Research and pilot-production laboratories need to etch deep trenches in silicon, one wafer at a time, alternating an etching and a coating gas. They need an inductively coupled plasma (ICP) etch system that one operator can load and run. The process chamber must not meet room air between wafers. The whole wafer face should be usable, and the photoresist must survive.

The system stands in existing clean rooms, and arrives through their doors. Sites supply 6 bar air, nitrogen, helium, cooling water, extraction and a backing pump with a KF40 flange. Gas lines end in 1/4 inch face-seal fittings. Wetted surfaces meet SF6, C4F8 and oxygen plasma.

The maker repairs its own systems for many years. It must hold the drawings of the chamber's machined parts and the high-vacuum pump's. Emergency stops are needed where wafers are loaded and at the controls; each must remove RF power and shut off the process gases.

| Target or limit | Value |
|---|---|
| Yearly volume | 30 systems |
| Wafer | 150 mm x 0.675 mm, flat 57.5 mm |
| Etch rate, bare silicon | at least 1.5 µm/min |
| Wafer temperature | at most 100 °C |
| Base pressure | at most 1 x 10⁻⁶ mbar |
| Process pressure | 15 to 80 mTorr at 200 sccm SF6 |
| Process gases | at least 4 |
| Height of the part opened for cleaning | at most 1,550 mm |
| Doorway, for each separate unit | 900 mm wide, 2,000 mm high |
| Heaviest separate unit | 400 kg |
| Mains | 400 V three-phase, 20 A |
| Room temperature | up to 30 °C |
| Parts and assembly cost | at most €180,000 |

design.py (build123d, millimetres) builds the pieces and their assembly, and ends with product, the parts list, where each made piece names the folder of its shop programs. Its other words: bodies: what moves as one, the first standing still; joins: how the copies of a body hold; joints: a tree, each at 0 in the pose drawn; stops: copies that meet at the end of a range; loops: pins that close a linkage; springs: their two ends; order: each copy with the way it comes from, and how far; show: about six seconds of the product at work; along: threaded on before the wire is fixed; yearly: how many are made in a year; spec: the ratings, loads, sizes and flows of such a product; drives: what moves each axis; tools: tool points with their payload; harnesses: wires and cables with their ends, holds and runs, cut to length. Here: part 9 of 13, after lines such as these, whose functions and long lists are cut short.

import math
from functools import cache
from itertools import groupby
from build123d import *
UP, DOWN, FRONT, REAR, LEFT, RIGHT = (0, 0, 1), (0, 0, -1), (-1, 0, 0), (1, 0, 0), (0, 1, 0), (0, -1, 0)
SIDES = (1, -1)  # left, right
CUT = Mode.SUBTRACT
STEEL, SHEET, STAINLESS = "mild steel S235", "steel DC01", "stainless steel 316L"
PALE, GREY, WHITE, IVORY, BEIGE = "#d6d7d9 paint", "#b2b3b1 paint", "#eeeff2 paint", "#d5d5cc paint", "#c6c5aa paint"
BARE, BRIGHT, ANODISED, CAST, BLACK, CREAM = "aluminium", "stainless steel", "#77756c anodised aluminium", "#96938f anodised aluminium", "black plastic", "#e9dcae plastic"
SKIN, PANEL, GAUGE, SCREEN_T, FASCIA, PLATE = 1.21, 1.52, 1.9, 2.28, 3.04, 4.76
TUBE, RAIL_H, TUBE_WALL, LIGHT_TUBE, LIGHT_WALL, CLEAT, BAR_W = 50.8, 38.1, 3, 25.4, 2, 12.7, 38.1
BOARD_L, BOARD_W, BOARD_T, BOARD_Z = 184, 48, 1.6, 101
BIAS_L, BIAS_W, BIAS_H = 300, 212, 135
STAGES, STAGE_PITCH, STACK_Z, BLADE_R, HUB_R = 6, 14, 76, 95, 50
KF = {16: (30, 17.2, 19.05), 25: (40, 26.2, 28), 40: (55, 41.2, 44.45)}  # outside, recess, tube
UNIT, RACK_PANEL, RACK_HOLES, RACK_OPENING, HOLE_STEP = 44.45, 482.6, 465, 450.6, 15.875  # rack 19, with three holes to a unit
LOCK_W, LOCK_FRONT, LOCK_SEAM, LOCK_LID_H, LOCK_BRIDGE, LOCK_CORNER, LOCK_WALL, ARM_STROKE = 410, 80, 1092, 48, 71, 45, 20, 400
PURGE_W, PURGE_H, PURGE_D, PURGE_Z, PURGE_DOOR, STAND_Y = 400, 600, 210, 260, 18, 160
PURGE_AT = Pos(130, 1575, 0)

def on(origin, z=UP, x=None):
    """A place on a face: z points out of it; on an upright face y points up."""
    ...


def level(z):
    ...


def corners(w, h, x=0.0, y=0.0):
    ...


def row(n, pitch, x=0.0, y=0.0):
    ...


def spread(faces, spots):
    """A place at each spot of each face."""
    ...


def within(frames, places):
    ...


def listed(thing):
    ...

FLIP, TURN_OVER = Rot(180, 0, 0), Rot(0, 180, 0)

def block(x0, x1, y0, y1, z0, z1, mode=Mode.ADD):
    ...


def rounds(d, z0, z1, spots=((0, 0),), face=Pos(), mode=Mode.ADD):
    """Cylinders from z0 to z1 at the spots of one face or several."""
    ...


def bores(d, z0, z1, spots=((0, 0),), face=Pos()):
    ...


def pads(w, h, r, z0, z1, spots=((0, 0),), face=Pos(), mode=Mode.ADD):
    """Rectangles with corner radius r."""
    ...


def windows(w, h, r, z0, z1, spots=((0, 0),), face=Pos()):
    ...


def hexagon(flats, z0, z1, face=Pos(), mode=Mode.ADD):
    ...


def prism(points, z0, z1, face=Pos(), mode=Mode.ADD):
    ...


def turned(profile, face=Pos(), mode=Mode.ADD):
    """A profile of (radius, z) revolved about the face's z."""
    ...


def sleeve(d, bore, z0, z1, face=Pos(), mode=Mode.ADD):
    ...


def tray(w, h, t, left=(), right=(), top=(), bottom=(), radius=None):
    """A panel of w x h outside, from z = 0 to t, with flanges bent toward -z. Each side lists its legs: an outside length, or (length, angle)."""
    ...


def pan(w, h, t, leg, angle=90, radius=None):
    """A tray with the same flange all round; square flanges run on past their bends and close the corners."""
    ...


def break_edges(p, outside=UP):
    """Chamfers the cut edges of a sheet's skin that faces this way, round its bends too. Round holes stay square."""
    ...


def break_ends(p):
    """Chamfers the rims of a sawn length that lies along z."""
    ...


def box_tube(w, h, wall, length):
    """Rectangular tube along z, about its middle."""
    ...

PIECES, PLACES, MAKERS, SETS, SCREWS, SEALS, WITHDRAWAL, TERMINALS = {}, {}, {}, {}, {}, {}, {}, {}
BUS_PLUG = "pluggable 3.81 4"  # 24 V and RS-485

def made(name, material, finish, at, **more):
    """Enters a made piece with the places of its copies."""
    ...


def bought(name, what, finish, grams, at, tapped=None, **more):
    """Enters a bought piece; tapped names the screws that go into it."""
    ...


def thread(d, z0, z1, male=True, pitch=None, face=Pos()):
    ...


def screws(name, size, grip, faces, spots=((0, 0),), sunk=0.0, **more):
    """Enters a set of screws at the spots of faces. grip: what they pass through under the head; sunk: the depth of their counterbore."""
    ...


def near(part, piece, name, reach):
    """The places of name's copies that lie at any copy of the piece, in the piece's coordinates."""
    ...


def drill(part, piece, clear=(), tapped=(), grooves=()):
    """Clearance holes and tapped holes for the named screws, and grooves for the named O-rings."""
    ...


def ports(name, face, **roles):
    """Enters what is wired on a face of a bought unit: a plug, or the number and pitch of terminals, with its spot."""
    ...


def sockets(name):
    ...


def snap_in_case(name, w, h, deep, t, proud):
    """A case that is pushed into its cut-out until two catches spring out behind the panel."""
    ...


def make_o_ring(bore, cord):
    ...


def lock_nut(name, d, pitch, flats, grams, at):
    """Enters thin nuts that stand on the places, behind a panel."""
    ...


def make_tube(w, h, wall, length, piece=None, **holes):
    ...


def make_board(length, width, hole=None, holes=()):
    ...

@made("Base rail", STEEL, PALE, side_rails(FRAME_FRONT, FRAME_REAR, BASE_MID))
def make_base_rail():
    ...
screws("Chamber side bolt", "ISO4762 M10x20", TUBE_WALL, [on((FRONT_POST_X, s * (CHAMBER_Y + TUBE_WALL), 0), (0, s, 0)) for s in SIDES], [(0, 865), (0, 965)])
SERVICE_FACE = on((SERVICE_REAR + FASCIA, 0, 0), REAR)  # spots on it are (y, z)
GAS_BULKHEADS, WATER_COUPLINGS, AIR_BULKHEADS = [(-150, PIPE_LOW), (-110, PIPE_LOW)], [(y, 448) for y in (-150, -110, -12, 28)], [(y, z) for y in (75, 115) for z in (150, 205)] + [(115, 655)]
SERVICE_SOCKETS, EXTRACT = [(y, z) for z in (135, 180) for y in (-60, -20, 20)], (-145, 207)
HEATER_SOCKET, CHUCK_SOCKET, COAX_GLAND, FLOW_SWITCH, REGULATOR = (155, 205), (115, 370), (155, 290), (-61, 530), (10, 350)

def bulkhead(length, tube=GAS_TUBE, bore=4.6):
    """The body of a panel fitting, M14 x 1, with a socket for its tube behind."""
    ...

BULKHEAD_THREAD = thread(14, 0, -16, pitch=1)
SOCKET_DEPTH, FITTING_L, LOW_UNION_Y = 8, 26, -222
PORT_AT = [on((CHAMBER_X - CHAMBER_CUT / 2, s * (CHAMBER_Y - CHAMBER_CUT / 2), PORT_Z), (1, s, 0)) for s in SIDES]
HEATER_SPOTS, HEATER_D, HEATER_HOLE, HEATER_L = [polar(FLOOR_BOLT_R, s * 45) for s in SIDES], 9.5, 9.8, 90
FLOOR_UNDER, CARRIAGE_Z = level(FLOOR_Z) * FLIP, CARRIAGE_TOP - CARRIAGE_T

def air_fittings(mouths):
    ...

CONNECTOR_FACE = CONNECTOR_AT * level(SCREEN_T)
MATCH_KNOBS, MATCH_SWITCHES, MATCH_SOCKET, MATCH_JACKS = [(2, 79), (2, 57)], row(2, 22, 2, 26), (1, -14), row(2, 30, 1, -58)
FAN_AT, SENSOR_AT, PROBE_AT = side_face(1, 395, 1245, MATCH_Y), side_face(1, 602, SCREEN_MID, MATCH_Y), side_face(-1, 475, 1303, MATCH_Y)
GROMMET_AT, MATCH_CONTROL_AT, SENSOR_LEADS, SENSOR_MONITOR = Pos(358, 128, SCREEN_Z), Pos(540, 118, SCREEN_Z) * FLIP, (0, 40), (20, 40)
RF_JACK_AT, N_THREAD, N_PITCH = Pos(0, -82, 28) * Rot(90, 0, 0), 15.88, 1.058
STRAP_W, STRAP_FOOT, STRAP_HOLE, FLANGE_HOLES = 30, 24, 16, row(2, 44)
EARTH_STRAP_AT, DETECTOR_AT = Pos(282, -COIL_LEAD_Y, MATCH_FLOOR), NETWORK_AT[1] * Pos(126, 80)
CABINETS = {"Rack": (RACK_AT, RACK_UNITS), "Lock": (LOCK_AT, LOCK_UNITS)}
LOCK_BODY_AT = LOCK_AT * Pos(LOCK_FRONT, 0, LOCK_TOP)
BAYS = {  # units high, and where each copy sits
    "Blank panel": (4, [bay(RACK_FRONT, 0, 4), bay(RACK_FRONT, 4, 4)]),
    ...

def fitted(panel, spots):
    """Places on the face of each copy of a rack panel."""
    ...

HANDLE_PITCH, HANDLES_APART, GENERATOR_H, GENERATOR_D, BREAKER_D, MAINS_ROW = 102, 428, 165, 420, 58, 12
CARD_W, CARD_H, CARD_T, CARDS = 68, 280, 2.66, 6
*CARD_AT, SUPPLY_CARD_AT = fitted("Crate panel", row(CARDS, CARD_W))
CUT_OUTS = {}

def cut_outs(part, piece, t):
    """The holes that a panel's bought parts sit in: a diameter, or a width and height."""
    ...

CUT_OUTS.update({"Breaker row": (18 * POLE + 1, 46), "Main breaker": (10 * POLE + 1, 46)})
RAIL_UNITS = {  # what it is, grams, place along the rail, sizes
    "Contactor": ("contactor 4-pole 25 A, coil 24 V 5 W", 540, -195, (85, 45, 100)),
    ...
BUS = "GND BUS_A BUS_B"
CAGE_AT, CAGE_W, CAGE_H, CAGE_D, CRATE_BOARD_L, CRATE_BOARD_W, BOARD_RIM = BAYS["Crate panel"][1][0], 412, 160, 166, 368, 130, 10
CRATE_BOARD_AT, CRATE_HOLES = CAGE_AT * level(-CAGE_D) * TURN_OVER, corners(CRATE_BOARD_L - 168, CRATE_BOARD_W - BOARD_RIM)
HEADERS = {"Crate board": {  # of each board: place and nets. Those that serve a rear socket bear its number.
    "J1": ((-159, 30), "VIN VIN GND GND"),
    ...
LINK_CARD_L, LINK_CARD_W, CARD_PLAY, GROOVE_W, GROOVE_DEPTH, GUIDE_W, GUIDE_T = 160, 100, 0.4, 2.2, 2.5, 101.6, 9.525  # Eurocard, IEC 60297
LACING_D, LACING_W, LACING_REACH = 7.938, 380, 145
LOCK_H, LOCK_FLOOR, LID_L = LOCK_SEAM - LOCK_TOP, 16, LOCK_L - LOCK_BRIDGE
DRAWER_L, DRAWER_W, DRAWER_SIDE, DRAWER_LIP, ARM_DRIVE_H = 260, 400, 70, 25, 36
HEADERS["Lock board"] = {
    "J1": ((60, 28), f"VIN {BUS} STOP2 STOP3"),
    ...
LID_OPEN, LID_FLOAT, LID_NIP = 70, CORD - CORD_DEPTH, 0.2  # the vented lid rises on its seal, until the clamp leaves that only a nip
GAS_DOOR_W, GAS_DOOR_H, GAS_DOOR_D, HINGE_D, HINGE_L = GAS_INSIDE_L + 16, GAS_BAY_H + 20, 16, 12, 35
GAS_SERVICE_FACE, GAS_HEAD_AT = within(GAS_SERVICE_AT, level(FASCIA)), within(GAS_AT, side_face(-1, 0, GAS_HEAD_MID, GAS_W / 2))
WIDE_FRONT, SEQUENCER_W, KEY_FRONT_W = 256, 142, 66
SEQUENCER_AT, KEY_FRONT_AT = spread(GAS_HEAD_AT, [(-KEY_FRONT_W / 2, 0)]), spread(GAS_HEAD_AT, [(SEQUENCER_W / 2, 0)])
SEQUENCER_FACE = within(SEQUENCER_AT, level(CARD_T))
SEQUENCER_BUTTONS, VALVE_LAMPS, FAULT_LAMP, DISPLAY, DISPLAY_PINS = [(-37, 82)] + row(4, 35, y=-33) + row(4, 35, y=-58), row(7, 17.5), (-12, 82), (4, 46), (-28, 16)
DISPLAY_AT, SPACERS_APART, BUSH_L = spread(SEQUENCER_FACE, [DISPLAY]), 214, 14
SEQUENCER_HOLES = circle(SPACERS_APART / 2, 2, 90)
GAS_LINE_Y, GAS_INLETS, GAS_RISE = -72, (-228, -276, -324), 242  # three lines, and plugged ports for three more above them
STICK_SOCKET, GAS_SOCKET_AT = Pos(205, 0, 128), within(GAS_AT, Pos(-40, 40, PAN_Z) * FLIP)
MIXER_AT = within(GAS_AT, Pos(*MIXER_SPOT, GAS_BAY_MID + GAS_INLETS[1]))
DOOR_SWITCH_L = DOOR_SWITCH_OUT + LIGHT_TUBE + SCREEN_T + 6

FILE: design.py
@bought("Board spacer", "snap-top board spacer 11.3, M4", "white plastic", 1, PLACES["Spacer screw"], tapped="Spacer screw", material="PA6")
def make_board_spacer():
    board = -BUSH_L - BOARD_T
    with BuildPart() as p:
        hexagon(8, -BUSH_L, -CARD_T)
        turned([(0, -BUSH_L), (2.1, -BUSH_L), (2.1, board), (2.5, board), (1.5, board - 3.5), (0, board - 3.5)])
        windows(1.8, 10, 0, board - 3.5, 3.5 - BUSH_L)
        drill(p, "Board spacer", tapped=["Spacer screw"])
    return p.part


@made("Sequencer board", "FR4", "green plastic", within(SEQUENCER_FACE, level(-BUSH_L) * TURN_OVER))
def make_sequencer_board():
    """Display, lamps and buttons are soldered into it"""
    return make_board(SEQUENCER_W - 10, SPACERS_APART + 14, 4.3, SEQUENCER_HOLES)


CUT_OUTS["Sequencer display"] = 89, 25


@bought("Sequencer display", "LCD module 2 x 20, 5 V 0.5 W", "#47706f plastic", 45, DISPLAY_AT, tapped="Display screw")
def make_sequencer_display():
    with BuildPart() as p:
        pads(118, 39, 1, -CARD_T - 8, -CARD_T)
        pads(88, 24, 1, -CARD_T, -1)
        windows(83, 19, 0.5, -2, -1)  # the glass lies back in its bezel
        pads(40.6, 2.5, 0, -BUSH_L, -CARD_T - 8, [DISPLAY_PINS])
        drill(p, "Sequencer display", tapped=["Display screw"])
    return p.part


# ---------------------------------------------------------------- purge panel

PURGE_MID, STAND_Z, STAND_TOP, STAND_FRONT, STAND_L = PURGE_Z + PURGE_H / 2, 50, 905, -70, 520
PURGE_DOOR_AT = PURGE_AT * on((SKIN, 0, PURGE_MID), FRONT)
PURGE_HINGE_AT = PURGE_AT * Pos(PURGE_DOOR, (PURGE_W + HINGE_D) / 2, PURGE_MID)
PURGE_FACE, LAMP_PITCH = PURGE_DOOR_AT * level(SKIN), 35.5
PURGE_LAMPS = row(9, LAMP_PITCH, y=28) + row(9, LAMP_PITCH, y=3) + row(8, LAMP_PITCH, y=-24) + row(4, LAMP_PITCH, -2 * LAMP_PITCH, -49)
FLOWMETERS_AT, PURGE_PORTS = PURGE_AT * Pos(PURGE_D - 70, 0, PURGE_Z + PANEL) * Rot(0, 0, 90), row(6, 40)  # socket, four outlets, inlet
TIE_SPAN, BOARD_TIES, PURGE_TIE_AT = 8, row(2, 3 * LAMP_PITCH, 2.5 * LAMP_PITCH, -57), Pos(105, 85)
PURGE_BOARD_HOLES = [(x, y + s * TIE_SPAN / 2) for x, y in BOARD_TIES for s in SIDES]
HEADERS["Purge board"] = {"J1": ((-132, -56), f"VIN {BUS} +24V SHUT_OFF FLOW1 FLOW2 FLOW3 FLOW4")}
ports("Purge flowmeters", on((105, 25, 18), LEFT), control=((10, 3.5), 0, 0))
screws("Flowmeter screw", "ISO4762 M5x12", PANEL, FLOWMETERS_AT * level(-PANEL) * FLIP, [(-120, 18), (120, -18)])
GLIDE_AT = spread(PURGE_AT, corners(STAND_L - 30, 2 * STAND_Y, STAND_FRONT + STAND_L / 2))


@made("Stand runner", STEEL, PALE, within(PURGE_AT, [on((STAND_FRONT + STAND_L / 2, s * STAND_Y, STAND_Z + LIGHT_TUBE / 2), REAR) for s in SIDES]))
def make_stand_runner():
    with BuildPart() as p:
        box_tube(LIGHT_TUBE, LIGHT_TUBE, TUBE_WALL, STAND_L)
        break_ends(p)
        bores(6, STAND_Z, STAND_Z + 5, face=near(p, "Stand runner", "Stand glide", 60))
    return p.part


@made("Stand upright", STEEL, PALE, spread(PURGE_AT * level((STAND_Z + LIGHT_TUBE + STAND_TOP) / 2), [(PURGE_D + LIGHT_TUBE / 2, s * STAND_Y) for s in SIDES]))
def make_stand_upright():
    return make_tube(LIGHT_TUBE, LIGHT_TUBE, LIGHT_WALL, STAND_TOP - STAND_Z - LIGHT_TUBE)


@bought("Stand glide", "ball glide 36, stem M6", BLACK, 30, GLIDE_AT, threads=[thread(6, STAND_Z, STAND_Z + 12)])
def make_stand_glide():
    with BuildPart() as p:
        turned([(0, 0), (18, 0, 10), (18, 32, 10), (7, 32), (7, STAND_Z), (3, STAND_Z), (3, STAND_Z + 12), (0, STAND_Z + 12)])
    return p.part


@made("Purge box", SHEET, BEIGE, PURGE_AT * on((PURGE_D - PANEL, 0, PURGE_MID), REAR))
def make_purge_box():
    deep = PURGE_D - PURGE_DOOR
    with BuildPart() as p:
        tray(PURGE_W, PURGE_H, PANEL, [deep, 26], [deep, 26], [deep], [deep])
        break_edges(p)
        floor = near(p, "Purge box", "Purge flowmeters", 1)
        bores(20, -PANEL, 0, PURGE_PORTS, floor)
        windows(3, 6, 0, -PANEL, 0, row(2, TIE_SPAN), floor[0] * PURGE_TIE_AT)
        drill(p, "Purge box", clear=["Flowmeter screw"])
    return p.part


@bought("Purge flowmeters", "bank of four nitrogen flowmeters with needle valves, flow switches and a shut-off valve, 24 V 5 W", BARE, 2600, FLOWMETERS_AT, tapped="Flowmeter screw")
def make_purge_flowmeters():
    tubes = PURGE_PORTS[1:5]
    with BuildPart() as p:
        pads(260, 50, 3, 0, 35)
        pads(170, 30, 3, 215, 240)
        pads(170, 6, 0, 35, 215, [(0, -12)])
        rounds(16, 35, 215, tubes)
        pads(24, 22, 2, 100, 118, tubes)  # flow switches
        rounds(16, 25, 48, [(x, 18) for x, _ in tubes], on((0, 0, 0), LEFT))  # needle valves
        rounds(30, 35, 90, PURGE_PORTS[5:])  # shut-off valve
        rounds(12, -14, 0, PURGE_PORTS[:1])
        air_fittings(spread(level(-14) * FLIP, PURGE_PORTS[1:]))
        sockets("Purge flowmeters")
        drill(p, "Purge flowmeters", tapped=["Flowmeter screw"])
    return p.part


@made("Purge board", "FR4", "green plastic", PURGE_FACE * level(-BUSH_L) * TURN_OVER)
def make_purge_board():
    """Hangs on the thirty lamps that are soldered into it"""
    return make_board(310, 130, 3.2, PURGE_BOARD_HOLES)


@made("Purge door", SHEET, BEIGE, PURGE_DOOR_AT)
def make_purge_door():
    with BuildPart() as p:
        pan(PURGE_W, PURGE_H, SKIN, PURGE_DOOR)
        break_edges(p)
        cut_outs(p, "Purge door", SKIN)
    return p.part


PURGE_HINGE = "weld-on flag hinge 12 x 70, captive"


def make_hinge_half(fixed, flag):
    with BuildPart() as p:
        pin = [(3, 0), (3, HINGE_L + 0.1), (5, HINGE_L + 0.1), (5, HINGE_L + 2), (0, HINGE_L + 2)]
        turned([(0, -HINGE_L), (HINGE_D / 2, -HINGE_L, 3), (HINGE_D / 2, 0), *pin]) if fixed else sleeve(HINGE_D - 0.6, 6.1, 0, HINGE_L)
        block(*flag, *((3 - HINGE_L, -1) if fixed else (1, HINGE_L)))
    return p.part


bought("Purge hinge pin", PURGE_HINGE, BEIGE, 45, within(PURGE_HINGE_AT, [level(s * 230) for s in SIDES]), material=STEEL)(lambda: make_hinge_half(True, (0, 18, -HINGE_D / 2, -4)))
bought("Purge hinge eye", PURGE_HINGE, BEIGE, 30, PLACES["Purge hinge pin"], material=STEEL)(lambda: make_hinge_half(False, (-14, 0, -HINGE_D / 2, -4)))


# ---------------------------------------------------------------- bought parts on panels

def panel_part(name, what, finish, grams, at, hole, pitch=None, nut=False, reach=-10):
    """Enters a bought part that sits in a panel's hole: by spring catches, or by its threaded bush in a tapped hole or with a nut."""
    CUT_OUTS[name] = hole + 0.2 if nut else hole
    return bought(name, what, finish, grams, at, **({"threads": [thread(hole, 0, reach, pitch=pitch)]} if pitch else {}))


def behind(places, t):
    return within(places, level(-t) * FLIP)


SOCKET_AT = (spread(SERVICE_FACE, SERVICE_SOCKETS) + fitted("Upper socket panel", row(3, 47, 101, 24) + [(-46, 24), (-114, -70), (0, -70)] + row(3, 46, 104, -70))
             + fitted("Middle socket panel", row(5, 50, 0, 18) + row(5, 50, 0, -34) + row(3, 100, 50, -86)) + [MATCH_CONTROL_AT]
             + fitted("Lock back", [(120, -300)]) + GAS_SOCKET_AT)


@panel_part("Round socket", "panel socket M12 8-pole, bush M15 x 1", "chrome", 18, SOCKET_AT, 15, 1)
def make_round_socket():
    with BuildPart() as p:
        turned([(0, -14), (7.5, -14), (7.5, 0), (11, 0), (11, 4), (7.5, 4), (7.5, 12), (5.5, 12), (5.5, 3), (4, 3), (4, 11), (0, 11)])
    return p.part


panel_part("Chuck socket", "push-pull panel socket 2-pole 5 kV, bush M15 x 1", "chrome", 20, spread(SERVICE_FACE, [CHUCK_SOCKET]) + fitted("Middle socket panel", [(150, 18)]), 15, 1)(make_round_socket)
panel_part("Heater socket", "panel socket M12 power 4-pole 630 V, bush M15 x 1", "chrome", 20, spread(SERVICE_FACE, [HEATER_SOCKET]) + fitted("Middle socket panel", [(150, -34)]), 15, 1)(make_round_socket)


@panel_part("Coax gland", "cable gland M15 x 1 for cable 5", "chrome", 15, spread(SERVICE_FACE, [COAX_GLAND]), 15, 1)
def make_coax_gland():
    with BuildPart() as p:
        turned([(0, -10), (7.5, -10), (7.5, 16, 3), (0, 16)])
        hexagon(18, 0, 10)
        bores(5, -10, 16)
    return p.part


@panel_part("Bearing socket", "panel socket M23 26-pole, bush M25 x 1", "chrome", 45, fitted("Lower socket panel", [(-76, 100)]), 25, 1)
@panel_part("Power socket", "panel socket M23 9-pole, bush M25 x 1", "#1f4f9c plastic", 45, fitted("Lower socket panel", row(2, 164, -76, 100)), 25, 1)
def make_power_socket():
    with BuildPart() as p:
        turned([(0, -14), (12.5, -14), (12.5, 0), (17, 0), (17, 5), (11.5, 5), (11.5, 20), (9.5, 20), (9.5, 5), (8, 5), (8, 19), (0, 19)])
    return p.part


@panel_part("RF jack", "N bulkhead jack, 5/8-24", "chrome", 25, fitted("Lower socket panel", [(-200, 10), (105, -94)]), N_THREAD, N_PITCH)
def make_rf_jack():
    r = N_THREAD / 2
    with BuildPart() as p:
        turned([(0, -14), (r, -14), (r, 0), (11, 0), (11, 3), (r, 3), (r, 18), (4.05, 18), (4.05, 8), (0, 8)])  # N jack
    return p.part


PIECES["RF jack"]["threads"].append(thread(N_THREAD, 8, 18, pitch=N_PITCH))


@bought("RF plug", "N crimp plug", "chrome", 45, within([SENSOR_AT * RF_JACK_AT] + PLACES["RF jack"] + [DETECTOR_AT * level(-2) * FLIP], level(9)), threads=[thread(N_THREAD, 0, 9, False, N_PITCH)])
def make_rf_plug():
    with BuildPart() as p:
        turned([(N_THREAD / 2, 0), (10.5, 0), (10.5, 18), (7, 20), (7, 40), (0, 40), (0, 9), (N_THREAD / 2, 9)])
    return p.part


@panel_part("Coaxial jack", "BNC bulkhead jack, bush M12 x 0.75", "chrome", 12, spread(CONNECTOR_FACE, MATCH_JACKS) + [PROBE_AT], 12, 0.75)
def make_coaxial_jack():
    with BuildPart() as p:
        turned([(0, -10), (6, -10), (6, 0), (11, 0), (11, 3), (4.8, 3), (4.8, 18), (4, 18), (4, 8), (0, 8)])
    return p.part


MATCH_DATA_AT = spread(CONNECTOR_FACE, [MATCH_SOCKET]) + [on((BIAS_L / 2, 0, CARRIAGE_Z - 36), REAR)]
RACK_DATA_AT = within(fitted("Lower socket panel", [(104, 22), (195, 115)]), Rot(0, 0, 90))
screws("Data socket screw", "ISO7045 M3x8", 1, within(MATCH_DATA_AT, level(1)), row(2, 33.3))
screws("Rack data screw", "ISO7045 M3x8", 1, within(RACK_DATA_AT, level(1)), row(2, 33.3))


@panel_part("Data socket", "D-sub 15 panel socket", "brass", 9, MATCH_DATA_AT + RACK_DATA_AT, (26, 10))
def make_data_socket():
    with BuildPart() as p:
        pads(39.2, 12.5, 1, 0, 1)
        pads(24.7, 7.9, 2.5, -8, 7)
        bores(3.2, 0, 1, row(2, 33.3))
    return p.part


FACE_SEAL_UNION, FACE_SEAL_D, FACE_SEAL_PITCH, GLAND_END = "bulkhead union, face seal 1/4 male to tube, 316L, M14 x 1", 14.29, 1.411, 33
MODULE_INLET_AT, CABINET_INLET_AT = spread(SERVICE_FACE, GAS_BULKHEADS), spread(GAS_SERVICE_FACE, [(-GAS_LINE_Y, z) for z in GAS_INLETS])


@bought("Gas inlet", FACE_SEAL_UNION, BRIGHT, 50, MODULE_INLET_AT, threads=[BULKHEAD_THREAD, thread(FACE_SEAL_D, 6, 16.9, pitch=FACE_SEAL_PITCH)])
@panel_part("Gas bulkhead", FACE_SEAL_UNION, BRIGHT, 50, CABINET_INLET_AT, 14, 1)
def make_gas_bulkhead():
    with BuildPart() as p:
        bulkhead(21.3)  # face seal 1/4 male
        sleeve(FACE_SEAL_D, 12, 6, 16.9)
        turned([(3.3, 21.3), (4.55, 21.3), (4.1, 21.7), (3.75, 21.7)])
    return p.part


@panel_part("Spare line plug", "blanking plug M14 x 1, 316L", BRIGHT, 20, spread(GAS_SERVICE_FACE, [(-GAS_LINE_Y, z + GAS_RISE) for z in GAS_INLETS]), 14, 1, reach=-6)
def make_spare_line_plug():
    with BuildPart() as p:
        rounds(14, -6, 0)
        hexagon(19, 0, 6)
    return p.part


@bought("Gas line nut", "face seal 1/4 female nut with gland and gasket, 316L", BRIGHT, 25, MODULE_INLET_AT, threads=[thread(FACE_SEAL_D, 9, 20, False, FACE_SEAL_PITCH)])
def make_gas_line_nut():
    with BuildPart() as p:
        hexagon(19.05, 9, 29.6)
        rounds(8.9, 29.6, GLAND_END)
        bores(FACE_SEAL_D, 9, 21.7)
        bores(4.6, 21.7, GLAND_END)
    return p.part


@panel_part("Push button", "miniature push button, bush M7 x 0.75", BLACK, 5,
            spread(CONNECTOR_FACE, MATCH_KNOBS) + fitted("Control panel", row(4, 20, -145, -85) + [(100, 12)]) + fitted("Breaker panel", [(-186, y) for y in (-8, 30, 68)])
            + spread(SUPPLY_CARD_AT * level(CARD_T), [(0, 22), (0, -82)]) + spread(SEQUENCER_FACE, SEQUENCER_BUTTONS), 7, 0.75)
def make_push_button():
    with BuildPart() as p:
        turned([(0, -BUSH_L), (3.5, -BUSH_L), (3.5, 0), (5.5, 0), (5.5, 3), (4.2, 3), (4.2, 11, 1), (0, 11)])
    return p.part


def make_lamp():
    with BuildPart() as p:
        turned([(0, -BUSH_L), (3, -BUSH_L), (3, 0), (4.5, 0), (3.8, 2.5), (2.5, 2.5), (2.5, 6, 2), (0, 6)])
    return p.part


panel_part("Valve lamp", "panel LED green 10 mA, bush M6 x 0.5", "#14583a plastic", 2, spread(SEQUENCER_FACE, VALVE_LAMPS), 6, 0.5)(make_lamp)
panel_part("Fault lamp", "panel LED red 10 mA, bush M6 x 0.5", "#6e1420 plastic", 2, spread(SEQUENCER_FACE, [FAULT_LAMP]), 6, 0.5)(make_lamp)
panel_part("Purge lamp", "panel LED green 2 mA, black bezel, bush M6 x 0.5", "#1f2a20 plastic", 2, spread(PURGE_FACE, PURGE_LAMPS), 6, 0.5)(make_lamp)


def make_instrument(name, w, h, deep, t, proud=5, screen=None):
    with BuildPart() as p:
        snap_in_case(name, w, h, deep, t, proud)
        for sw, sh, spots in screen or [(w - 5, h - 5, [(0, 0)])]:
            windows(sw, sh, 1, proud - 1.5, proud, spots)
    return p.part


def instrument(name, what, finish, grams, at, w, h, deep, *sizes, **roles):
    ports(name, level(-deep) * TURN_OVER, **roles)
    panel_part(name, what, finish, grams, at, (w, h))(lambda: make_instrument(name, w, h, deep, *sizes))


instrument("Heater controller", "snap-in temperature controller 48 x 48, 230 V 5 W", "#3a3b3c plastic", 150, fitted("Control panel", [(100, 74), (-141, -28)]), 45, 45, 90, FASCIA, 8, [(36, 18, [(0, 9)]), (7, 7, row(4, 10, y=-14))],
           line=((3, 7), 0, 15), control=((2, 5), 0, 0), load=((3, 7), 0, -15))
instrument("Panel meter", "snap-in panel meter 48 x 24, 24 V 1 W", BLACK, 60, fitted("Control panel", [(169, 90)]) + within(fitted("Control panel", [(99, -45)]), Rot(0, 0, 90)), 45, 21, 60, FASCIA, control=(BUS_PLUG, 0, 0))
instrument("Supply meter", "snap-in hour meter 48 x 20, 24 V 1 W", "#3a3b3c plastic", 40, spread(SUPPLY_CARD_AT * level(CARD_T), [(0, 78)]), 45, 17, 40, CARD_T, control=((2, 5), 0, 0))
instrument("Gauge display", "snap-in gauge readout 92 x 28, 24 V 3 W", BLACK, 180, fitted("Control panel", [(-6, 77)]), 88, 25, 100, FASCIA, control=(BUS_PLUG, 24, 0), gauge=("D-sub 9", -20, 0))
instrument("Pump display", "snap-in turbopump control head 100 x 96, 24 V 5 W", "#b9b9b4 plastic", 400, fitted("Control panel", [(-146, 79)]), 96, 90, 110, FASCIA, 5, [(52, 16, [(0, 18)]), (12, 9, row(4, 18, y=-22))],
           head=("D-sub 9", 0, 0), control=(BUS_PLUG, -25, 28))
instrument("Pressure controller", "snap-in adaptive pressure controller, half rack, 24 V 50 W", "#1d2024 plastic", 1400, fitted("Controller panel", [(112, 0)]), 206, 76, 180, FASCIA, 18,
           [(90, 22, [(-35, 8)]), (14, 9, [q for y in (-24, -8, 8, 24) for q in row(3, 22, 62, y)])], valve=("D-sub 9", -56, 0), gauge=("D-sub 9", -16, 0), control=(BUS_PLUG, 70, 15))
instrument("Outlet strip", "snap-in strip of 10 mains outlets, 230 V 10 A", BLACK, 300, fitted("Middle socket panel", [(20, 90)]), 376, 30, 30, FASCIA, 3, [(25, 18, row(10, 37))], line=((3, 7), -150, 0))


CUT_OUTS["Duct stub"] = 53


@bought("Duct stub", "weld-on extract duct stub 56, steel", "#55565c paint", 110, spread(GAS_SERVICE_FACE, [(-76, 345)]), material=STEEL)
def make_duct_stub():
    with BuildPart() as p:
        turned([(26.5, 0), (36, 0), (36, 3), (28, 3), (28, 36), (26.5, 36)])
    return p.part


@panel_part("Extract switch", "differential pressure switch 50 Pa, 24 V, bush M14 x 1", "#8a7d78 plastic", 200, spread(GAS_SERVICE_FACE, [(-56, 228)]), 14, 1, True)
def make_extract_switch():
    with BuildPart() as p:
        rounds(14, -12, 0)
        pads(94, 94, 5, 0, 22)
        turned([(0, 22), (36, 22), (34, 36, 4), (0, 36)])
    return p.part


@panel_part("Mains gland", "cable gland M32 x 1.5", BLACK, 30, fitted("Isolator panel", [(-172, MAINS_ROW)]) + spread(GAS_SERVICE_FACE, [(-77, -426)]), 32, 1.5, True)
def make_mains_gland():
    with BuildPart() as p:
        turned([(9, -10), (16, -10), (16, 0), (19, 0), (19, 12, 4), (9, 12)])
    return p.part


lock_nut("Bulkhead nut", 14, 1, 19, 6, behind(MODULE_INLET_AT + PLACES["Extract switch"], FASCIA))
lock_nut("Socket nut", 15, 1, 19, 5, behind([MATCH_CONTROL_AT] + GAS_SOCKET_AT, SCREEN_T))
lock_nut("Gland nut", 32, 1.5, 36, 12, behind(PLACES["Extract stub"] + PLACES["Mains gland"], FASCIA))
KEY_SWITCH, STOP_BUTTON, ISOLATOR, DOOR_LOCK = "key switch, two positions, bush M19 x 1", "emergency stop button 40, latching, key release, bush M22 x 1", "main isolator 4-pole 32 A with detent, bush M22 x 1", "quarter-turn door lock, bush M20 x 1"
KEY_AT, STOP_AT, ISOLATOR_AT = within(KEY_FRONT_AT, Pos(0, -6, CARD_T)), fitted("Control panel", [(-4, -40)]) + fitted("Lock front", [(125, 226)]), fitted("Isolator panel", [(-58, MAINS_ROW)])
STOP_TRAVEL, KEY_EYE, KEY_EYE_Z, STOP_EYE_Z = 5, 5, 32, 46


def quarter_turn_seat():
    """The bore of a rotary switch or lock, with the room in which its lug turns through 90 degrees."""
    bores(8.1, -30, 30)
    prism([(-1.5, -1.5), (6.5, -1.5), (6.5, 6.5, 6.4), (-1.5, 6.5)], -10.1, -5.9, mode=CUT)


def quarter_turn_spindle(z0, z1):
    rounds(8, z0, z1)
    block(0, 6, -1.5, 1.5, -10, -6)


@panel_part("Key switch", KEY_SWITCH, "chrome", 45, KEY_AT, 19, 1)
def make_key_switch():
    with BuildPart() as p:
        turned([(0, -28), (9.5, -28), (9.5, 0), (15, 0), (15, 4, 1.5), (12.5, 4), (12.5, 6.5, 0.8), (11, 6.5), (11, 9, 0.8), (0, 9)])
        quarter_turn_seat()
    return p.part


@bought("Key", KEY_SWITCH, "#6f6a58 paint", 12, KEY_AT)
def make_key():
    with BuildPart() as p:
        quarter_turn_spindle(-20, 10)
        rounds(20, 9, 12)
        prism([(-4, 12), (4, 12), (4, 17), (12, 20, 3), (12, 38, 6), (-12, 38, 6), (-12, 20, 3), (-4, 17)], -1, 1, on((0, 0, 0), REAR))
        bores(KEY_EYE, -1, 1, [(0, KEY_EYE_Z)], on((0, 0, 0), REAR))
    return p.part


KEY_RING_R, KEY_RING_WIRE = 11, 1.2
KEY_HANG = (KEY_EYE - KEY_RING_WIRE) / 2 - 0.05 + KEY_RING_R  # from an eye to the ring's middle
KEY_EYE_AT = [KEY_AT[1] * level(KEY_EYE_Z), STOP_AT[1] * level(STOP_EYE_Z)]


@bought("Key ring", "split key ring 22", BRIGHT, 0.6, within(KEY_EYE_AT, Pos(0, -KEY_HANG)))
def make_key_ring():
    return make_o_ring(2 * KEY_RING_R - KEY_RING_WIRE, KEY_RING_WIRE)


@bought("Stop key", STOP_BUTTON, "#6f6a58 paint", 7, KEY_EYE_AT[1] * on((0, 0, 0), REAR))
@bought("Spare key", "spare key of a key switch", "#6f6a58 paint", 7, within(KEY_EYE_AT, on((0, -2 * KEY_HANG, 0), REAR, DOWN)))
def make_flat_key():
    with BuildPart() as p:
        prism([(-12, 6, 6), (-12, -12, 3), (-3.5, -15), (-3.5, -40, 2), (1, -40), *[(3.5 - 1.5 * (k % 2), 3 * k - 37) for k in range(7)], (3.5, -15), (12, -12, 3), (12, 6, 6)], -1, 1)
        bores(KEY_EYE, -1, 1)
    return p.part


LID_CLAMP, CLAMP_STAND_OFF, CLAMP_RISE, CLAMP_DROP = "quarter-turn swing clamp with detent", 20, 6, 72
LID_CLAMP_AT = LOCK_BODY_AT * Pos(-CLAMP_STAND_OFF, 0, LOCK_H + LOCK_LID_H + LID_FLOAT - LID_NIP - CLAMP_RISE)
CLAMP_FLANGE = on((CLAMP_STAND_OFF, 0, -CLAMP_DROP), FRONT)

screws("Lid clamp screw", "ISO4762 M5x12", 5, LID_CLAMP_AT * CLAMP_FLANGE * level(5), row(2, 40))


@bought("Lid clamp", LID_CLAMP, "#77756c paint", 190, LID_CLAMP_AT)
def make_lid_clamp():
    """Nips the crown of the load lock's seal, so that pumping can begin; the vacuum then draws the lid down onto the body."""
    with BuildPart() as p:
        rounds(26, -CLAMP_DROP - 20, 0)
        pads(56, 40, 4, 0, 5, face=CLAMP_FLANGE)
        pads(20, 36, 0, 5, CLAMP_STAND_OFF, face=CLAMP_FLANGE)
        quarter_turn_seat()
        drill(p, "Lid clamp", clear=["Lid clamp screw"])
    return p.part


@bought("Lid clamp arm", LID_CLAMP, "#77756c paint", 90, LID_CLAMP_AT)
def make_lid_clamp_arm():
    with BuildPart() as p:
        quarter_turn_spindle(-28, 0)
        rounds(18, 0, CLAMP_RISE)
        pads(76, 26, 8, CLAMP_RISE, CLAMP_RISE + 9, [(25, 0)])
        for s in SIDES:  # ramps draw the lid down
            prism([(s * 4, CLAMP_RISE), (s * 13, CLAMP_RISE), (s * 13, CLAMP_RISE + 2.5)], 12, 63, on((0, 0, 0), REAR), CUT)
    return p.part


@panel_part("Stop switch", STOP_BUTTON, "#e3c81e plastic", 50, STOP_AT, 22, 1)
def make_stop_switch():
    with BuildPart() as p:
        turned([(0, -40), (11, -40), (11, 0), (30, 0), (30, 1.5), (14, 1.5), (14, 12), (5.05, 12), (5.05, -10), (8, -10), (8, -13 - STOP_TRAVEL), (0, -13 - STOP_TRAVEL)])
    return p.part


@bought("Stop button", STOP_BUTTON, "#b8232b plastic", 15, STOP_AT)
def make_stop_button():
    with BuildPart() as p:
        turned([(0, -13), (7.95, -13), (7.95, -10), (5, -10), (5, 19), (20, 19), (20, 28, 4), (5, 31), (0, 31)])
        windows(2, 7, 0, STOP_EYE_Z - 40, 31)  # keyway
    return p.part


@panel_part("Isolator", ISOLATOR, "#e3c81e plastic", 60, ISOLATOR_AT, 22, 1)
def make_isolator():
    with BuildPart() as p:
        pads(66, 66, 5, 0, 8)
        rounds(22, -40, 0)
        quarter_turn_seat()
    return p.part


@bought("Isolator knob", ISOLATOR, "#9c2222 plastic", 30, ISOLATOR_AT)
def make_isolator_knob():
    with BuildPart() as p:
        quarter_turn_spindle(-20, 9)
        turned([(0, 8), (30, 8), (29, 18, 2), (0, 18)])
        pads(56, 13, 5, 18, 36)
    return p.part


ISOLATOR_D = 62
ports("Isolator block", level(-ISOLATOR_D) * TURN_OVER, line=((5, 9), 0, 16), load=((4, 9), -8, -16), earth=((1, 9), 22, -16))


@bought("Isolator block", "isolator contact block 4-pole 32 A with earth terminal, M22 x 1", "#9a9c9e plastic", 190, ISOLATOR_AT, threads=[thread(22, -FASCIA, -10, False, 1)])
def make_isolator_block():
    with BuildPart() as p:
        pads(66, 60, 2, -ISOLATOR_D, -FASCIA)
        sockets("Isolator block")
        bores(22, -40, -FASCIA)
    return p.part


PURGE_LOCK_AT = spread(PURGE_FACE, [(150, s * 174) for s in SIDES])


@panel_part("Purge door lock", DOOR_LOCK, "zinc steel", 45, PURGE_LOCK_AT, 20, 1, True, 4)
def make_purge_door_lock():
    with BuildPart() as p:
        turned([(0, -13), (13, -13), (13, -SKIN), (10, -SKIN), (10, 4), (0, 4)])
        quarter_turn_seat()
    return p.part


@bought("Purge door cam", DOOR_LOCK, "blackened steel", 25, PURGE_LOCK_AT)
def make_purge_door_cam():
    grip = PURGE_DOOR + PANEL
    with BuildPart() as p:
        quarter_turn_spindle(-grip - 3, 5)
        rounds(15, 4, 7)
        windows(2, 15, 0, 5, 7)
        pads(44, 14, 4, -grip - 3, -grip, [(14, 0)])
    return p.part


@bought("Escutcheon", "lock escutcheon nut 30 x 42, M20 x 1", PALE, 22, PURGE_LOCK_AT, threads=[thread(20, 0, 4, False, 1)])
def make_escutcheon():
    with BuildPart() as p:
        pads(30, 42, 3, 0, 4)
        bores(20, 0, 4)
    return p.part


# ---------------------------------------------------------------- the product

def one(copy):
    """A copy, by its number among those of its piece or of its set."""
    name, _, number = copy.rpartition("-")
    return SETS[name][int(number) - 1] if name in SETS else copy


def every(*names):
    """Copies by name: all of a piece or set, or the one that is numbered."""
    return [one(copy) for name in names for copy in ([f"{name}-{k + 1}" for k in range(len(PLACES[name]))] if name in PLACES else [name])]


def place_of(copy):
    name, _, number = copy.rpartition("-")
    return PLACES[name][int(number) - 1]


def share(k, n, *names):
    """The k-th of n like sets of these pieces."""
    return [copy for name in names for copy in every(name)[k * len(PLACES[name]) // n:(k + 1) * len(PLACES[name]) // n]]


def spot(place):
    return [round(v, 3) + 0 for v in place.position]


def axis(place, own=UP):
    return [round(v, 5) + 0 for v in (place * Pos(*own)).position - place.position]


def joined(how, name, *others, n=1):
    """Joins each copy of a piece to the n nearest copies of the others."""
    return [[copy, other, how] for copy in every(name) for other in sorted(every(*others), key=lambda c: (place_of(c).position - place_of(copy).position).length)[:n]]


def put(*names, way=None, own=UP, travel=None):
    """Steps for these pieces in turn. Each comes from way, or else along its own axis; like copies in a row that come the same way share a step."""
    steps = {}
    for turn, (name, like) in enumerate(groupby(every(*names), lambda copy: copy.rpartition("-")[0])):
        for copy in like:
            steps.setdefault((turn, name, tuple(way or axis(place_of(copy), own))), []).append(copy)
    return [{"put": group, "from": list(direction), "travel": travel or max(WITHDRAWAL.get(copy, 60) for copy in group)} for (*_, direction), group in steps.items()]


def put_unit(*names, way=None, own=UP, travel=60, only=None):
    """Steps for bought units, whose parts come together."""
    n = len(PLACES[names[0]])
    return [{"put": share(k, n, *names), "from": list(way or axis(PLACES[names[0]][k], own)), "travel": travel} for k in (range(n) if only is None else only)]


def built(name, steps, way=UP, travel=60, moves=None):
    """A group that is built aside and then fitted, straight or by several moves."""
    return [{"group": name, "steps": steps}] + (led("@" + name, *moves) if moves else [{"put": ["@" + name], "from": list(way), "travel": travel}])


def on_panel(copy, w, h, *names):
    """The copies of these pieces that sit on a panel."""
    here = place_of(copy).inverse()
    return [c for c in every(*names) if all(abs(v) < limit for v, limit in zip((here * place_of(c)).position, (w / 2, h / 2, 8)))]


def led(names, *moves):
    """A step whose way out is several straight moves (direction, length)."""
    return [{"put": every(*listed(names)), "path": [[round(v * length, 3) + 0 for v in way] for way, length in moves]}]


def put_round(name, aside):
    """A ring of screws round a tube: each half is brought in from its own side."""
    middle = sum((place.position for place in PLACES[name]), Vector()) / len(PLACES[name])
    halves = {s: [c for c in every(name) if ((place_of(c).position - middle).dot(Vector(aside)) > -1) == (s > 0)] for s in SIDES}
    return [step for s, half in halves.items() for step in led(half, (axis(PLACES[name][0]), SCREWS[name][1] + 2), (aside, s * 150))]


def clamped(size, k, *further):
    parts = f"KF{size} clamp half-{2 * k}", f"KF{size} clamp half-{2 * k - 1}", f"KF{size} wing nut-{k}"
    return [step for copy in parts for step in led(copy, (axis(place_of(copy), REAR), KF[size][0] / 2 + 6), *(further if copy == parts[0] else ()))]


def stator_stage(k):
    """Two halves slide in between the rotor's blades, over their spacer."""
    return [step for half in every("Stator half")[2 * k - 2:2 * k] for step in led(half, (FRONT, 0.5), (axis(place_of(half), LEFT), 130))]


def network(k):
    def own(*names):
        return share(k, 2, *names)

    loose = slice(1 - k, 2)  # the coil's strap comes soldered to the coil
    pair = (put(*own("Capacitor bracket")) + [step for duty in ("Tune", "Load") for step in put_unit(f"{duty} capacitor", f"{duty} capacitor shaft", way=FRONT, only=[k])]
            + put(*own("Capacitor screw", "Capacitor coupling")) + put(*own("Capacitor strap")[loose], way=FRONT) + put(*own("Strap screw")[loose]))
    drive = put(*own("Match motor plate")) + put_unit("Match motor", "Match motor shaft", only=[2 * k, 2 * k + 1]) + put(*own("Match motor screw", "Match board", "Match board screw"))
    return (built(f"capacitors {k + 1}", pair, moves=[(REAR, STRAP_FOOT), (UP, 220)]) + put(*own("Bracket screw"), f"Earthing screw-{k + 1}")
            + built(f"match drive {k + 1}", drive, moves=[(REAR, 10.5), (UP, 220)]) + put(*own("Motor plate screw", "Coupling screw")))


def sequencer_parts(k):
    """What is soldered into the k-th sequencer board."""
    return on_panel(f"Sequencer front-{k + 1}", SEQUENCER_W, CARD_H, "Push button", "Valve lamp", "Fault lamp")


def sequencer(k):
    steps = (put(*share(k, 2, "Sequencer front"), *sequencer_parts(k)) + put(*share(k, 2, "Sequencer display", "Board spacer"), own=DOWN)
             + put(*share(k, 2, "Display screw", "Spacer screw", "Sequencer board")))
    return built(f"sequencer {k + 1}", steps, axis(SEQUENCER_AT[k]))


def gas_panel(k, top):
    """Three sticks, welded to their manifold, are brought in from the side and pushed home into their bulkheads."""
    along, aside = axis(MIXER_AT[k], REAR), axis(MIXER_AT[k], LEFT)
    steps = put(f"Gas manifold-{k + 1}") + put(*share(k, 2, "Gas stick"), own=FRONT) + put(top)
    return built(f"gas panel {k + 1}", steps, moves=[(along, SOCKET_DEPTH + 3), (aside, 280), (UP, 1300)]) + led(share(k, 2, "Stick screw"), (aside, 280), (UP, 1300))

def rack_unit(copy):
    """A rack panel is fitted out on the bench, then screwed to the posts."""
    size, way = (RACK_PANEL, BAYS[copy.rpartition("-")[0]][0] * UNIT), axis(place_of(copy))
    deep, steps = 170, put(copy, *on_panel(copy, *size, "Rack handle", "Handle screw"), travel=450)
    for breakers, toggles, screw in (("Breaker row", "Breaker toggles", "Breaker screw"), ("Main breaker", "Main breaker toggles", "Main breaker screw")):
        if unit := on_panel(copy, *size, breakers, toggles):
            steps += [{"put": unit, "from": [-v for v in way], "travel": 60}] + put(*on_panel(copy, *size, screw))
    steps += put(*on_panel(copy, *size, "Mains gland", "Gland nut"))
    if copy == "Crate panel-1":
        deep, steps = CAGE_D + LACING_REACH, steps[:1] + put("Card cage", own=DOWN) + put("Card guide", own=DOWN) + put("Lacing bar") + steps[1:]
        steps += built("backplane", put("Crate board", "Card socket"), axis(CRATE_BOARD_AT)) + put("Crate board screw")
    for k, unit in enumerate(("Arm drive", "Lock board"), 1):
        if copy == f"Lock drawer panel-{k}":
            deep, steps = DRAWER_L, steps[:1] + put(f"Lock drawer-{k}", way=REAR) + steps[1:] + put(unit, f"{unit} screw")
    return (built(copy.lower(), steps, way, deep + 20) if len(steps) > 1 else steps) + put(*on_panel(copy, *size, "Rack panel screw"))


FRAME_STEPS = (put("Base rail", "Base cross rail", "Front post", "Rear post", "Pump post", way=UP) + put("Base rail cap") + put("Chamber bearer", "Top rail", "Top cross rail", "Pump shelf", way=UP) + put("Manifold bar")
               + put("Top rail cap") + put("Knee", own=FRONT) + put("Cover lug", way=FRONT) + put("Cover switch", own=DOWN)
               + put("Foot bar", "Foot pad", "Levelling foot", "Front foot", "Castor", way=DOWN))
PLATEN_STEPS = (put("Platen underplate", "Platen") + put("Platen tube", way=DOWN) + built("chuck", put("Chuck", "Chuck electrode", "Chuck base", way=DOWN)) + put("Chuck contact", way=DOWN, travel=140)
                + built("pin lift", put("Pin flange", "Pin bellows", "Pin spider", "Lift pin", "Pin flange seal", travel=100), DOWN, 120) + put("Pin flange screw", "Platen union", "Helium union")
                + put("Pin push rod", "Bias feed rod", "Platen seal", way=DOWN))
BIAS_STEPS = (put("Bias match box") + put("Bracket post-2", "Bracket post-3", travel=160) + network(1) + put("Bias detector", travel=160) + put("Detector nut")
              + put("Feed post", "Feed socket", "Bias inductor", way=UP, travel=160)
              + put(*share(1, 2, "Match fan", "Fan screw"), "Data socket-2", *share(1, 2, "Data socket screw")))
CARRIAGE_STEPS = put("Lift carriage", "Ball bushing", "Bushing screw") + put_unit("Pin cylinder", "Pin cylinder rod") + put("Pin cylinder screw") + put("Chuck filter", "Hose clamp", "Hose clamp screw")
ELECTRODE_STEPS = (put("Floor flange", "Floor dowel", "Floor seal", "Bellows foot seal")
                   + built("stem", put("Bellows foot", "Lift bellows", "Bellows liner", travel=130) + built("stem tube", put("Stem", "Stem flange"), travel=450), travel=320)
                   + put("Bellows foot screw", "Stem seal")
                   + built("electrode head", put("Electrode bowl", "Bowl seal", "Electrode insulator") + built("platen", PLATEN_STEPS, travel=560) + put("Platen screw"), travel=500)
                   + put_round("Bowl screw", LEFT) + put("Baffle", "Baffle screw", "Edge ring", "Gate rod seal", "Guide rod")
                   + put_unit("Gate cylinder", "Gate cylinder rod", way=DOWN, travel=170) + put("Gate cylinder screw") + put_unit("Lift cylinder", "Lift cylinder rod") + put("Lift cylinder screw")
                   + built("gate", put("Slit gate", "Gate pad") + put("Gate seal", way=FRONT), travel=120)
                   + built("carriage", CARRIAGE_STEPS, DOWN, 130) + put("Stem screw", "Lift rod screw", "Lift stop", "Lift stop screw") + built("bias match", BIAS_STEPS, DOWN) + put("Bias box screw"))
CHAMBER_STEPS = (put("Chamber") + built("electrode", ELECTRODE_STEPS, DOWN, 230)
                 + put("Floor bolt") + put("Wall heater", "Wall probe", way=DOWN, travel=HEATER_L + 5)
                 + put("Viewport seal", "Viewport window", "Viewport cushion", "Viewport filter", "Viewport ring", "Viewport screw") + put("Port seal", own=DOWN)
                 + put("Gauge port", "Port screw", "Inlet fitting-1", "Inlet fitting-2", "Cover stay", "Chamber top seal", "Gas riser seal"))
# The first bearing is pressed onto the bare shaft, and goes into the housing by a forked drift on its outer ring. The second is pressed on both rings, with the shaft's head on the anvil.
SHAFT_STEPS = put("Valve shaft") + put("Valve crank", way=FRONT) + put_unit("Valve bearing", "Valve bearing inner", way=REAR, travel=100, only=[0])
CRANK_STEPS = (put("Crank housing") + built("valve shaft", SHAFT_STEPS, FRONT, 120) + put_unit("Valve bearing", "Valve bearing inner", way=REAR, travel=100, only=[1])
               + put_unit("Valve actuator", "Valve actuator rod", travel=110) + put("Actuator screw") + put("Clevis pin", way=FRONT))
VALVE_STEPS = (put("Valve body", "Valve shaft seal", "Tube elbow-3") + built("sealing ring", put("Valve ring", "Collar seal", "Nose seal", "Disc seal"), FRONT) + put("Ring spring", way=FRONT)
               + built("gland", put("Valve gland", "Gland seal"), FRONT) + built("valve drive", CRANK_STEPS, FRONT)
               + put("Crank housing screw") + led("Crank cover", (FRONT, 10), (LEFT, 20), (FRONT, 60)) + put("Crank cover screw", "Valve disc", "Disc washer", "Disc screw", "Valve cover seal", "Valve cover", "Valve cover screw"))
COLUMN_STEPS = (put("Pump column", "Touchdown bearing-1", "Radial magnet bearing-1", "Pump motor stator", travel=190) + built("spindle", put("Pump shaft", "Pump motor rotor", travel=150), REAR, 210)
                + put("Radial magnet bearing-2", "Bearing spacer-1", "Axial magnet bearing-1", "Thrust disc", "Bearing spacer-2", "Axial magnet bearing-2", "Touchdown bearing-2", travel=110))
PUMP_STEPS = (put("Pump base", "Drilling plug-3") + put("Drag stator", way=FRONT)
              + built("pump column", COLUMN_STEPS, REAR, 280) + put("Column cap", "Column screw", travel=90) + put("Pump rotor", way=FRONT, travel=130) + put("Rotor screw", "Pump case seal")
              + [step for k in range(STAGES, 0, -1) for step in put(f"Stator spacer-{k}", way=FRONT, travel=100) + stator_stage(k - 1)]
              + put("Pump case", "Inlet screen", way=FRONT, travel=100) + put_round("Pump case screw", UP)
              + put("Pump cover seal") + built("pump cover", put("Pump cover", "Hermetic socket-1", "Bearing feedthrough"), REAR) + put("Pump cover screw", "Pump fitting", "Tube elbow-1")
              + put("Exhaust seal", way=DOWN) + put("Pump exhaust", "Exhaust screw"))
SERVICE_STEPS = (put("Right service skin", "Left service skin") + [step for k, way in enumerate((RIGHT, LEFT)) for step in led(share(k, 2, "Service skin screw"), (REAR, 14), (way, 100), (REAR, 750))]
                 + built("service panel", put("Service panel", "Gas inlet", "Gas line nut", *share(0, 2, "Bulkhead nut"), "Water coupling", "Air bulkhead", "Extract stub", "Gland nut-1",
                                              *every("Round socket")[:len(SERVICE_SOCKETS)], "Chuck socket-1", "Heater socket-1", "Coax gland"), moves=[(REAR, 20), (RIGHT, 500)])
                 + led("Helium controller", (FRONT, 100), (DOWN, 330), (FRONT, 700)) + put("Helium controller screw")
                 + [step for unit, drop in (("Water flow switch", 290), ("Air regulator", 110)) for step in led(unit, (FRONT, 100), (DOWN, drop), (FRONT, 700))]
                 + put("Service panel screw") + [step for line in ("Gas supply pipe", "Vent supply pipe") for step in led(line, (FRONT, 15), (UP, 30), (LEFT, 20), (FRONT, 780))]
                 + put("Gas valve") + put("Service top", way=REAR, travel=750) + put("Service top screw"))
VACUUM_STEPS = (put("ISO ring-1") + built("spool", put("Spool flange-1", "Spool tube", "Spool flange-2", way=REAR) + put("Roughing branch-1", "Switch boss-1") + put("Relief boss", own=DOWN), REAR) + put_round("Outlet bolt", LEFT) + put("ISO ring-2")
                + built("pendulum valve", VALVE_STEPS, moves=[(REAR, 3), (RIGHT, 30), (REAR, 30), (UP, 600)]) + put_round("Valve bolt", UP) + SERVICE_STEPS
                + put("ISO ring-3") + built("turbopump", PUMP_STEPS, REAR) + put_round("Pump bolt", LEFT) + put("Pump brace", way=REAR, travel=30) + put("Brace bolt", "Brace foot bolt")
                + put("KF40 ring-1") + built("foreline", put("Foreline pipe", "Foreline flange-1", "Foreline flange-2"), DOWN) + clamped(40, 1) + put("KF40 ring-2", "Foreline valve") + clamped(40, 2)
                + put("KF25 ring-3", "Roughing valve", way=LEFT) + clamped(25, 3) + put("Relief valve-1", "Vacuum switch-1")
                + put("KF25 ring-4", "Roughing branch-2", way=REAR) + clamped(25, 4) + put("KF40 ring-3") + built("tee", put("Foreline tee", "Foreline flange-3", "Foreline flange-4") + put("Switch boss-2", way=UP), LEFT)
                + clamped(40, 3) + put("Roughing pipe", travel=300) + put("Tube elbow-2"))
SOURCE_STEPS = (built("source", put("Source foot", "Source pillar", "Pillar foot screw", "Coil post", "Coil post screw")) + put("Source bolt")
                + built("matching box", put("Match chassis") + put("Match corner bar-1", "Match corner bar-2", "RF sensor", "Sensor screw", "Hose grommet-1", "Round socket-29", "Socket nut-1"), REAR) + put("Match foot screw")
                + built("coil", put("Coil", "Capacitor strap-1", "Coil earth strap", way=DOWN), travel=240) + put("Coil clamp", "Coil clamp screw")
                + put("Gas pillar seal-1", "Gas pillar", way=UP) + put("Gas pillar seal-2") + built("top ring", put("Source top ring", "Drilling plug-1") + put("Lid heater", way=DOWN))
                + put("Pillar top screw", "Lid feed seal") + put("Lid interlock-1", way=DOWN, travel=30) + put("Tube seal", "Source tube", travel=240)
                + put("Earthing screw-3") + put("Bracket post-1", "Padding capacitor", travel=220) + network(0) + led("Strap screw-1", (FRONT, 12), (LEFT, 30), (UP, 220)) + led("Coil union", (REAR, 12), (UP, 120))
                + built("left screen", put("Left screen") + put("Screen cleat-1", way=UP), LEFT) + built("right screen", put("Right screen") + put("Screen cleat-2", way=UP), RIGHT)
                + built("screen", put("Front screen", "Screen top", "Lid buffer", "Buffer screw", "Front blanking screw", "Top blanking screw") + put("Match bridge", "Lid interlock-2", way=DOWN) + put("Bridge screw"), travel=230)
                + put("Screen screw", "Screen top screw", "Cleat screw", "Connector plate", "Connector plate screw", "Data socket-1", *share(0, 2, "Data socket screw"), "Match switch", *share(0, 2, "Match fan", "Fan screw"))
                + put("Coaxial jack", *every("Push button")[:len(MATCH_KNOBS)], travel=25)
                + built("match lid", put("Match lid") + put("Vent mesh", "Match corner bar-3", way=DOWN) + put("Vent screw", "Lid bar screw", "Trimmer plug")) + put("Match lid screw", "Match back", "Match back screw"))
GAUGE_STEPS = (put("KF25 ring-1", "Cold cathode gauge", travel=20) + clamped(25, 1) + put("KF25 ring-2", "Gauge valve", way=axis(PORT_AT[1])) + clamped(25, 2) + put("KF16 ring-1", "Gauge nipple") + clamped(16, 1)
               + put("KF16 ring-2") + put_unit("Manometer", "Manometer cap") + clamped(16, 2, (FRONT, 90), (RIGHT, 150)))
LID_STEPS = put("Source lid", "Drilling plug-2") + put("Lid seal", way=DOWN) + put("Gas plate", "Gas plate screw")
COVER_STEPS = (put("Front cover", "Front cover screw", "Right lower cover") + built("left cover", put("Left lower cover", "Cover bulge"), LEFT) + put("Lower cover screw", "Right upper cover", "Left upper cover", "Upper cover screw")
               + [step for k in (1, 2) for step in built(f"gas line {k}", put(f"Gas riser-{k}", f"Gas union-{k}", f"Gas elbow-{k}"), RIGHT)])
SHELF_STEPS = (led("Transformer", (UP, 10), (LEFT, 500)) + put("Transformer bolt", "Rack fan")
               + built("drive shelf", put("Rack shelf-1", "Bias generator", "Pump drive", "Generator foot screw", "Pump drive screw"), LEFT, 620) + put("Rack shelf-2", way=LEFT, travel=620)
               + built("mains shelf", put("Rack shelf-3", "Mounting rail", "Mounting rail screw", "Earth screw"), LEFT, 620) + put(*RAIL_UNITS, travel=150)
               + [step for like in put("Shelf screw") for step in led(like["put"], (like["from"], 14), (DOWN, 18), (LEFT, 620))])
RACK_STEPS = (put("Rack plinth") + put("Rack sill", way=DOWN) + put("Rack post", "Lock post", way=UP)
              + [step for k, name in enumerate(CABINETS) for step in built(f"cap {k + 1}", put(f"{name} cap") + [step for brow in share(k, 2, "Cap brow") for step in put(brow, own=DOWN)])]
              + put("Jack lug") + put("Lock foot", "Rack castor", way=DOWN)
              + SHELF_STEPS + built("lock chamber", put("Lock body", "Dock seal", "Hermetic socket-2", "Vacuum switch-2", "Lock pump valve", "Nitrogen valve-1", "Relief valve-2"), travel=140)
              + led("Lock body bolt", (DOWN, 120), (LEFT, 560)) + put_unit("Arm stage", "Arm carriage", travel=90) + put("Stage screw", "Arm blade", "Blade screw")
              + built("lock lid", put("Lock lid") + put("Lock lid seal", way=DOWN)) + put_unit("Lid hinge foot", "Lid hinge leaf") + put("Lid hinge foot screw", "Lid hinge leaf screw")
              + put_unit("Lid clamp", "Lid clamp arm", way=FRONT) + put("Lid clamp screw")
              + [step for copy in every(*BAYS) if copy != "Rack back-1" for step in rack_unit(copy)]
              + put("Link card", way=FRONT, travel=LINK_CARD_L + 10) + put("Card front", "Supply front", "Card screw") + put("Jack screw", travel=70))
GAS_STEPS = (put("Gas leg") + put("Gas low rail", "Gas low tie", "Gas floor", "Gas service wall", "Gas end wall", "Stick plate", "Gas middle rail", "Gas middle tie", "Gas deck", "Gas top rail", "Gas top tie", "Gas roof", way=UP)
             + put("Door hook", travel=20) + put("Gas bulkhead", "Spare line plug", "Duct stub", "Extract switch", *share(1, 2, "Bulkhead nut"))
             + put(*every("Mains gland")[1:], *every("Gland nut")[2:], *every("Hose grommet")[1:], "Deck grommet")
             + gas_panel(0, "Inlet fitting-3") + gas_panel(1, "Nitrogen valve-2")
             + [step for copy in every("Door switch") for step in led(copy, (axis(place_of(copy), DOWN), DOOR_SWITCH_L), (DOWN, 150), (axis(place_of(copy)), 150), (FRONT, 400))]
             + put("Wide front", "Key front") + sequencer(0) + sequencer(1) + put("Gas front screw")
             + put("Stand runner", "Stand upright", way=UP) + put("Purge box", way=FRONT) + led("Purge flowmeters", (UP, 20), (FRONT, 250)) + put("Flowmeter screw")
             + built("purge front", put("Purge door") + put_unit("Purge door lock", "Purge door cam", own=DOWN) + put("Escutcheon", "Purge lamp", "Purge board"), moves=[(LEFT, 20), (FRONT, 150)])
             + put_unit("Purge hinge pin", "Purge hinge eye", way=LEFT) + put("Stand glide", way=DOWN))
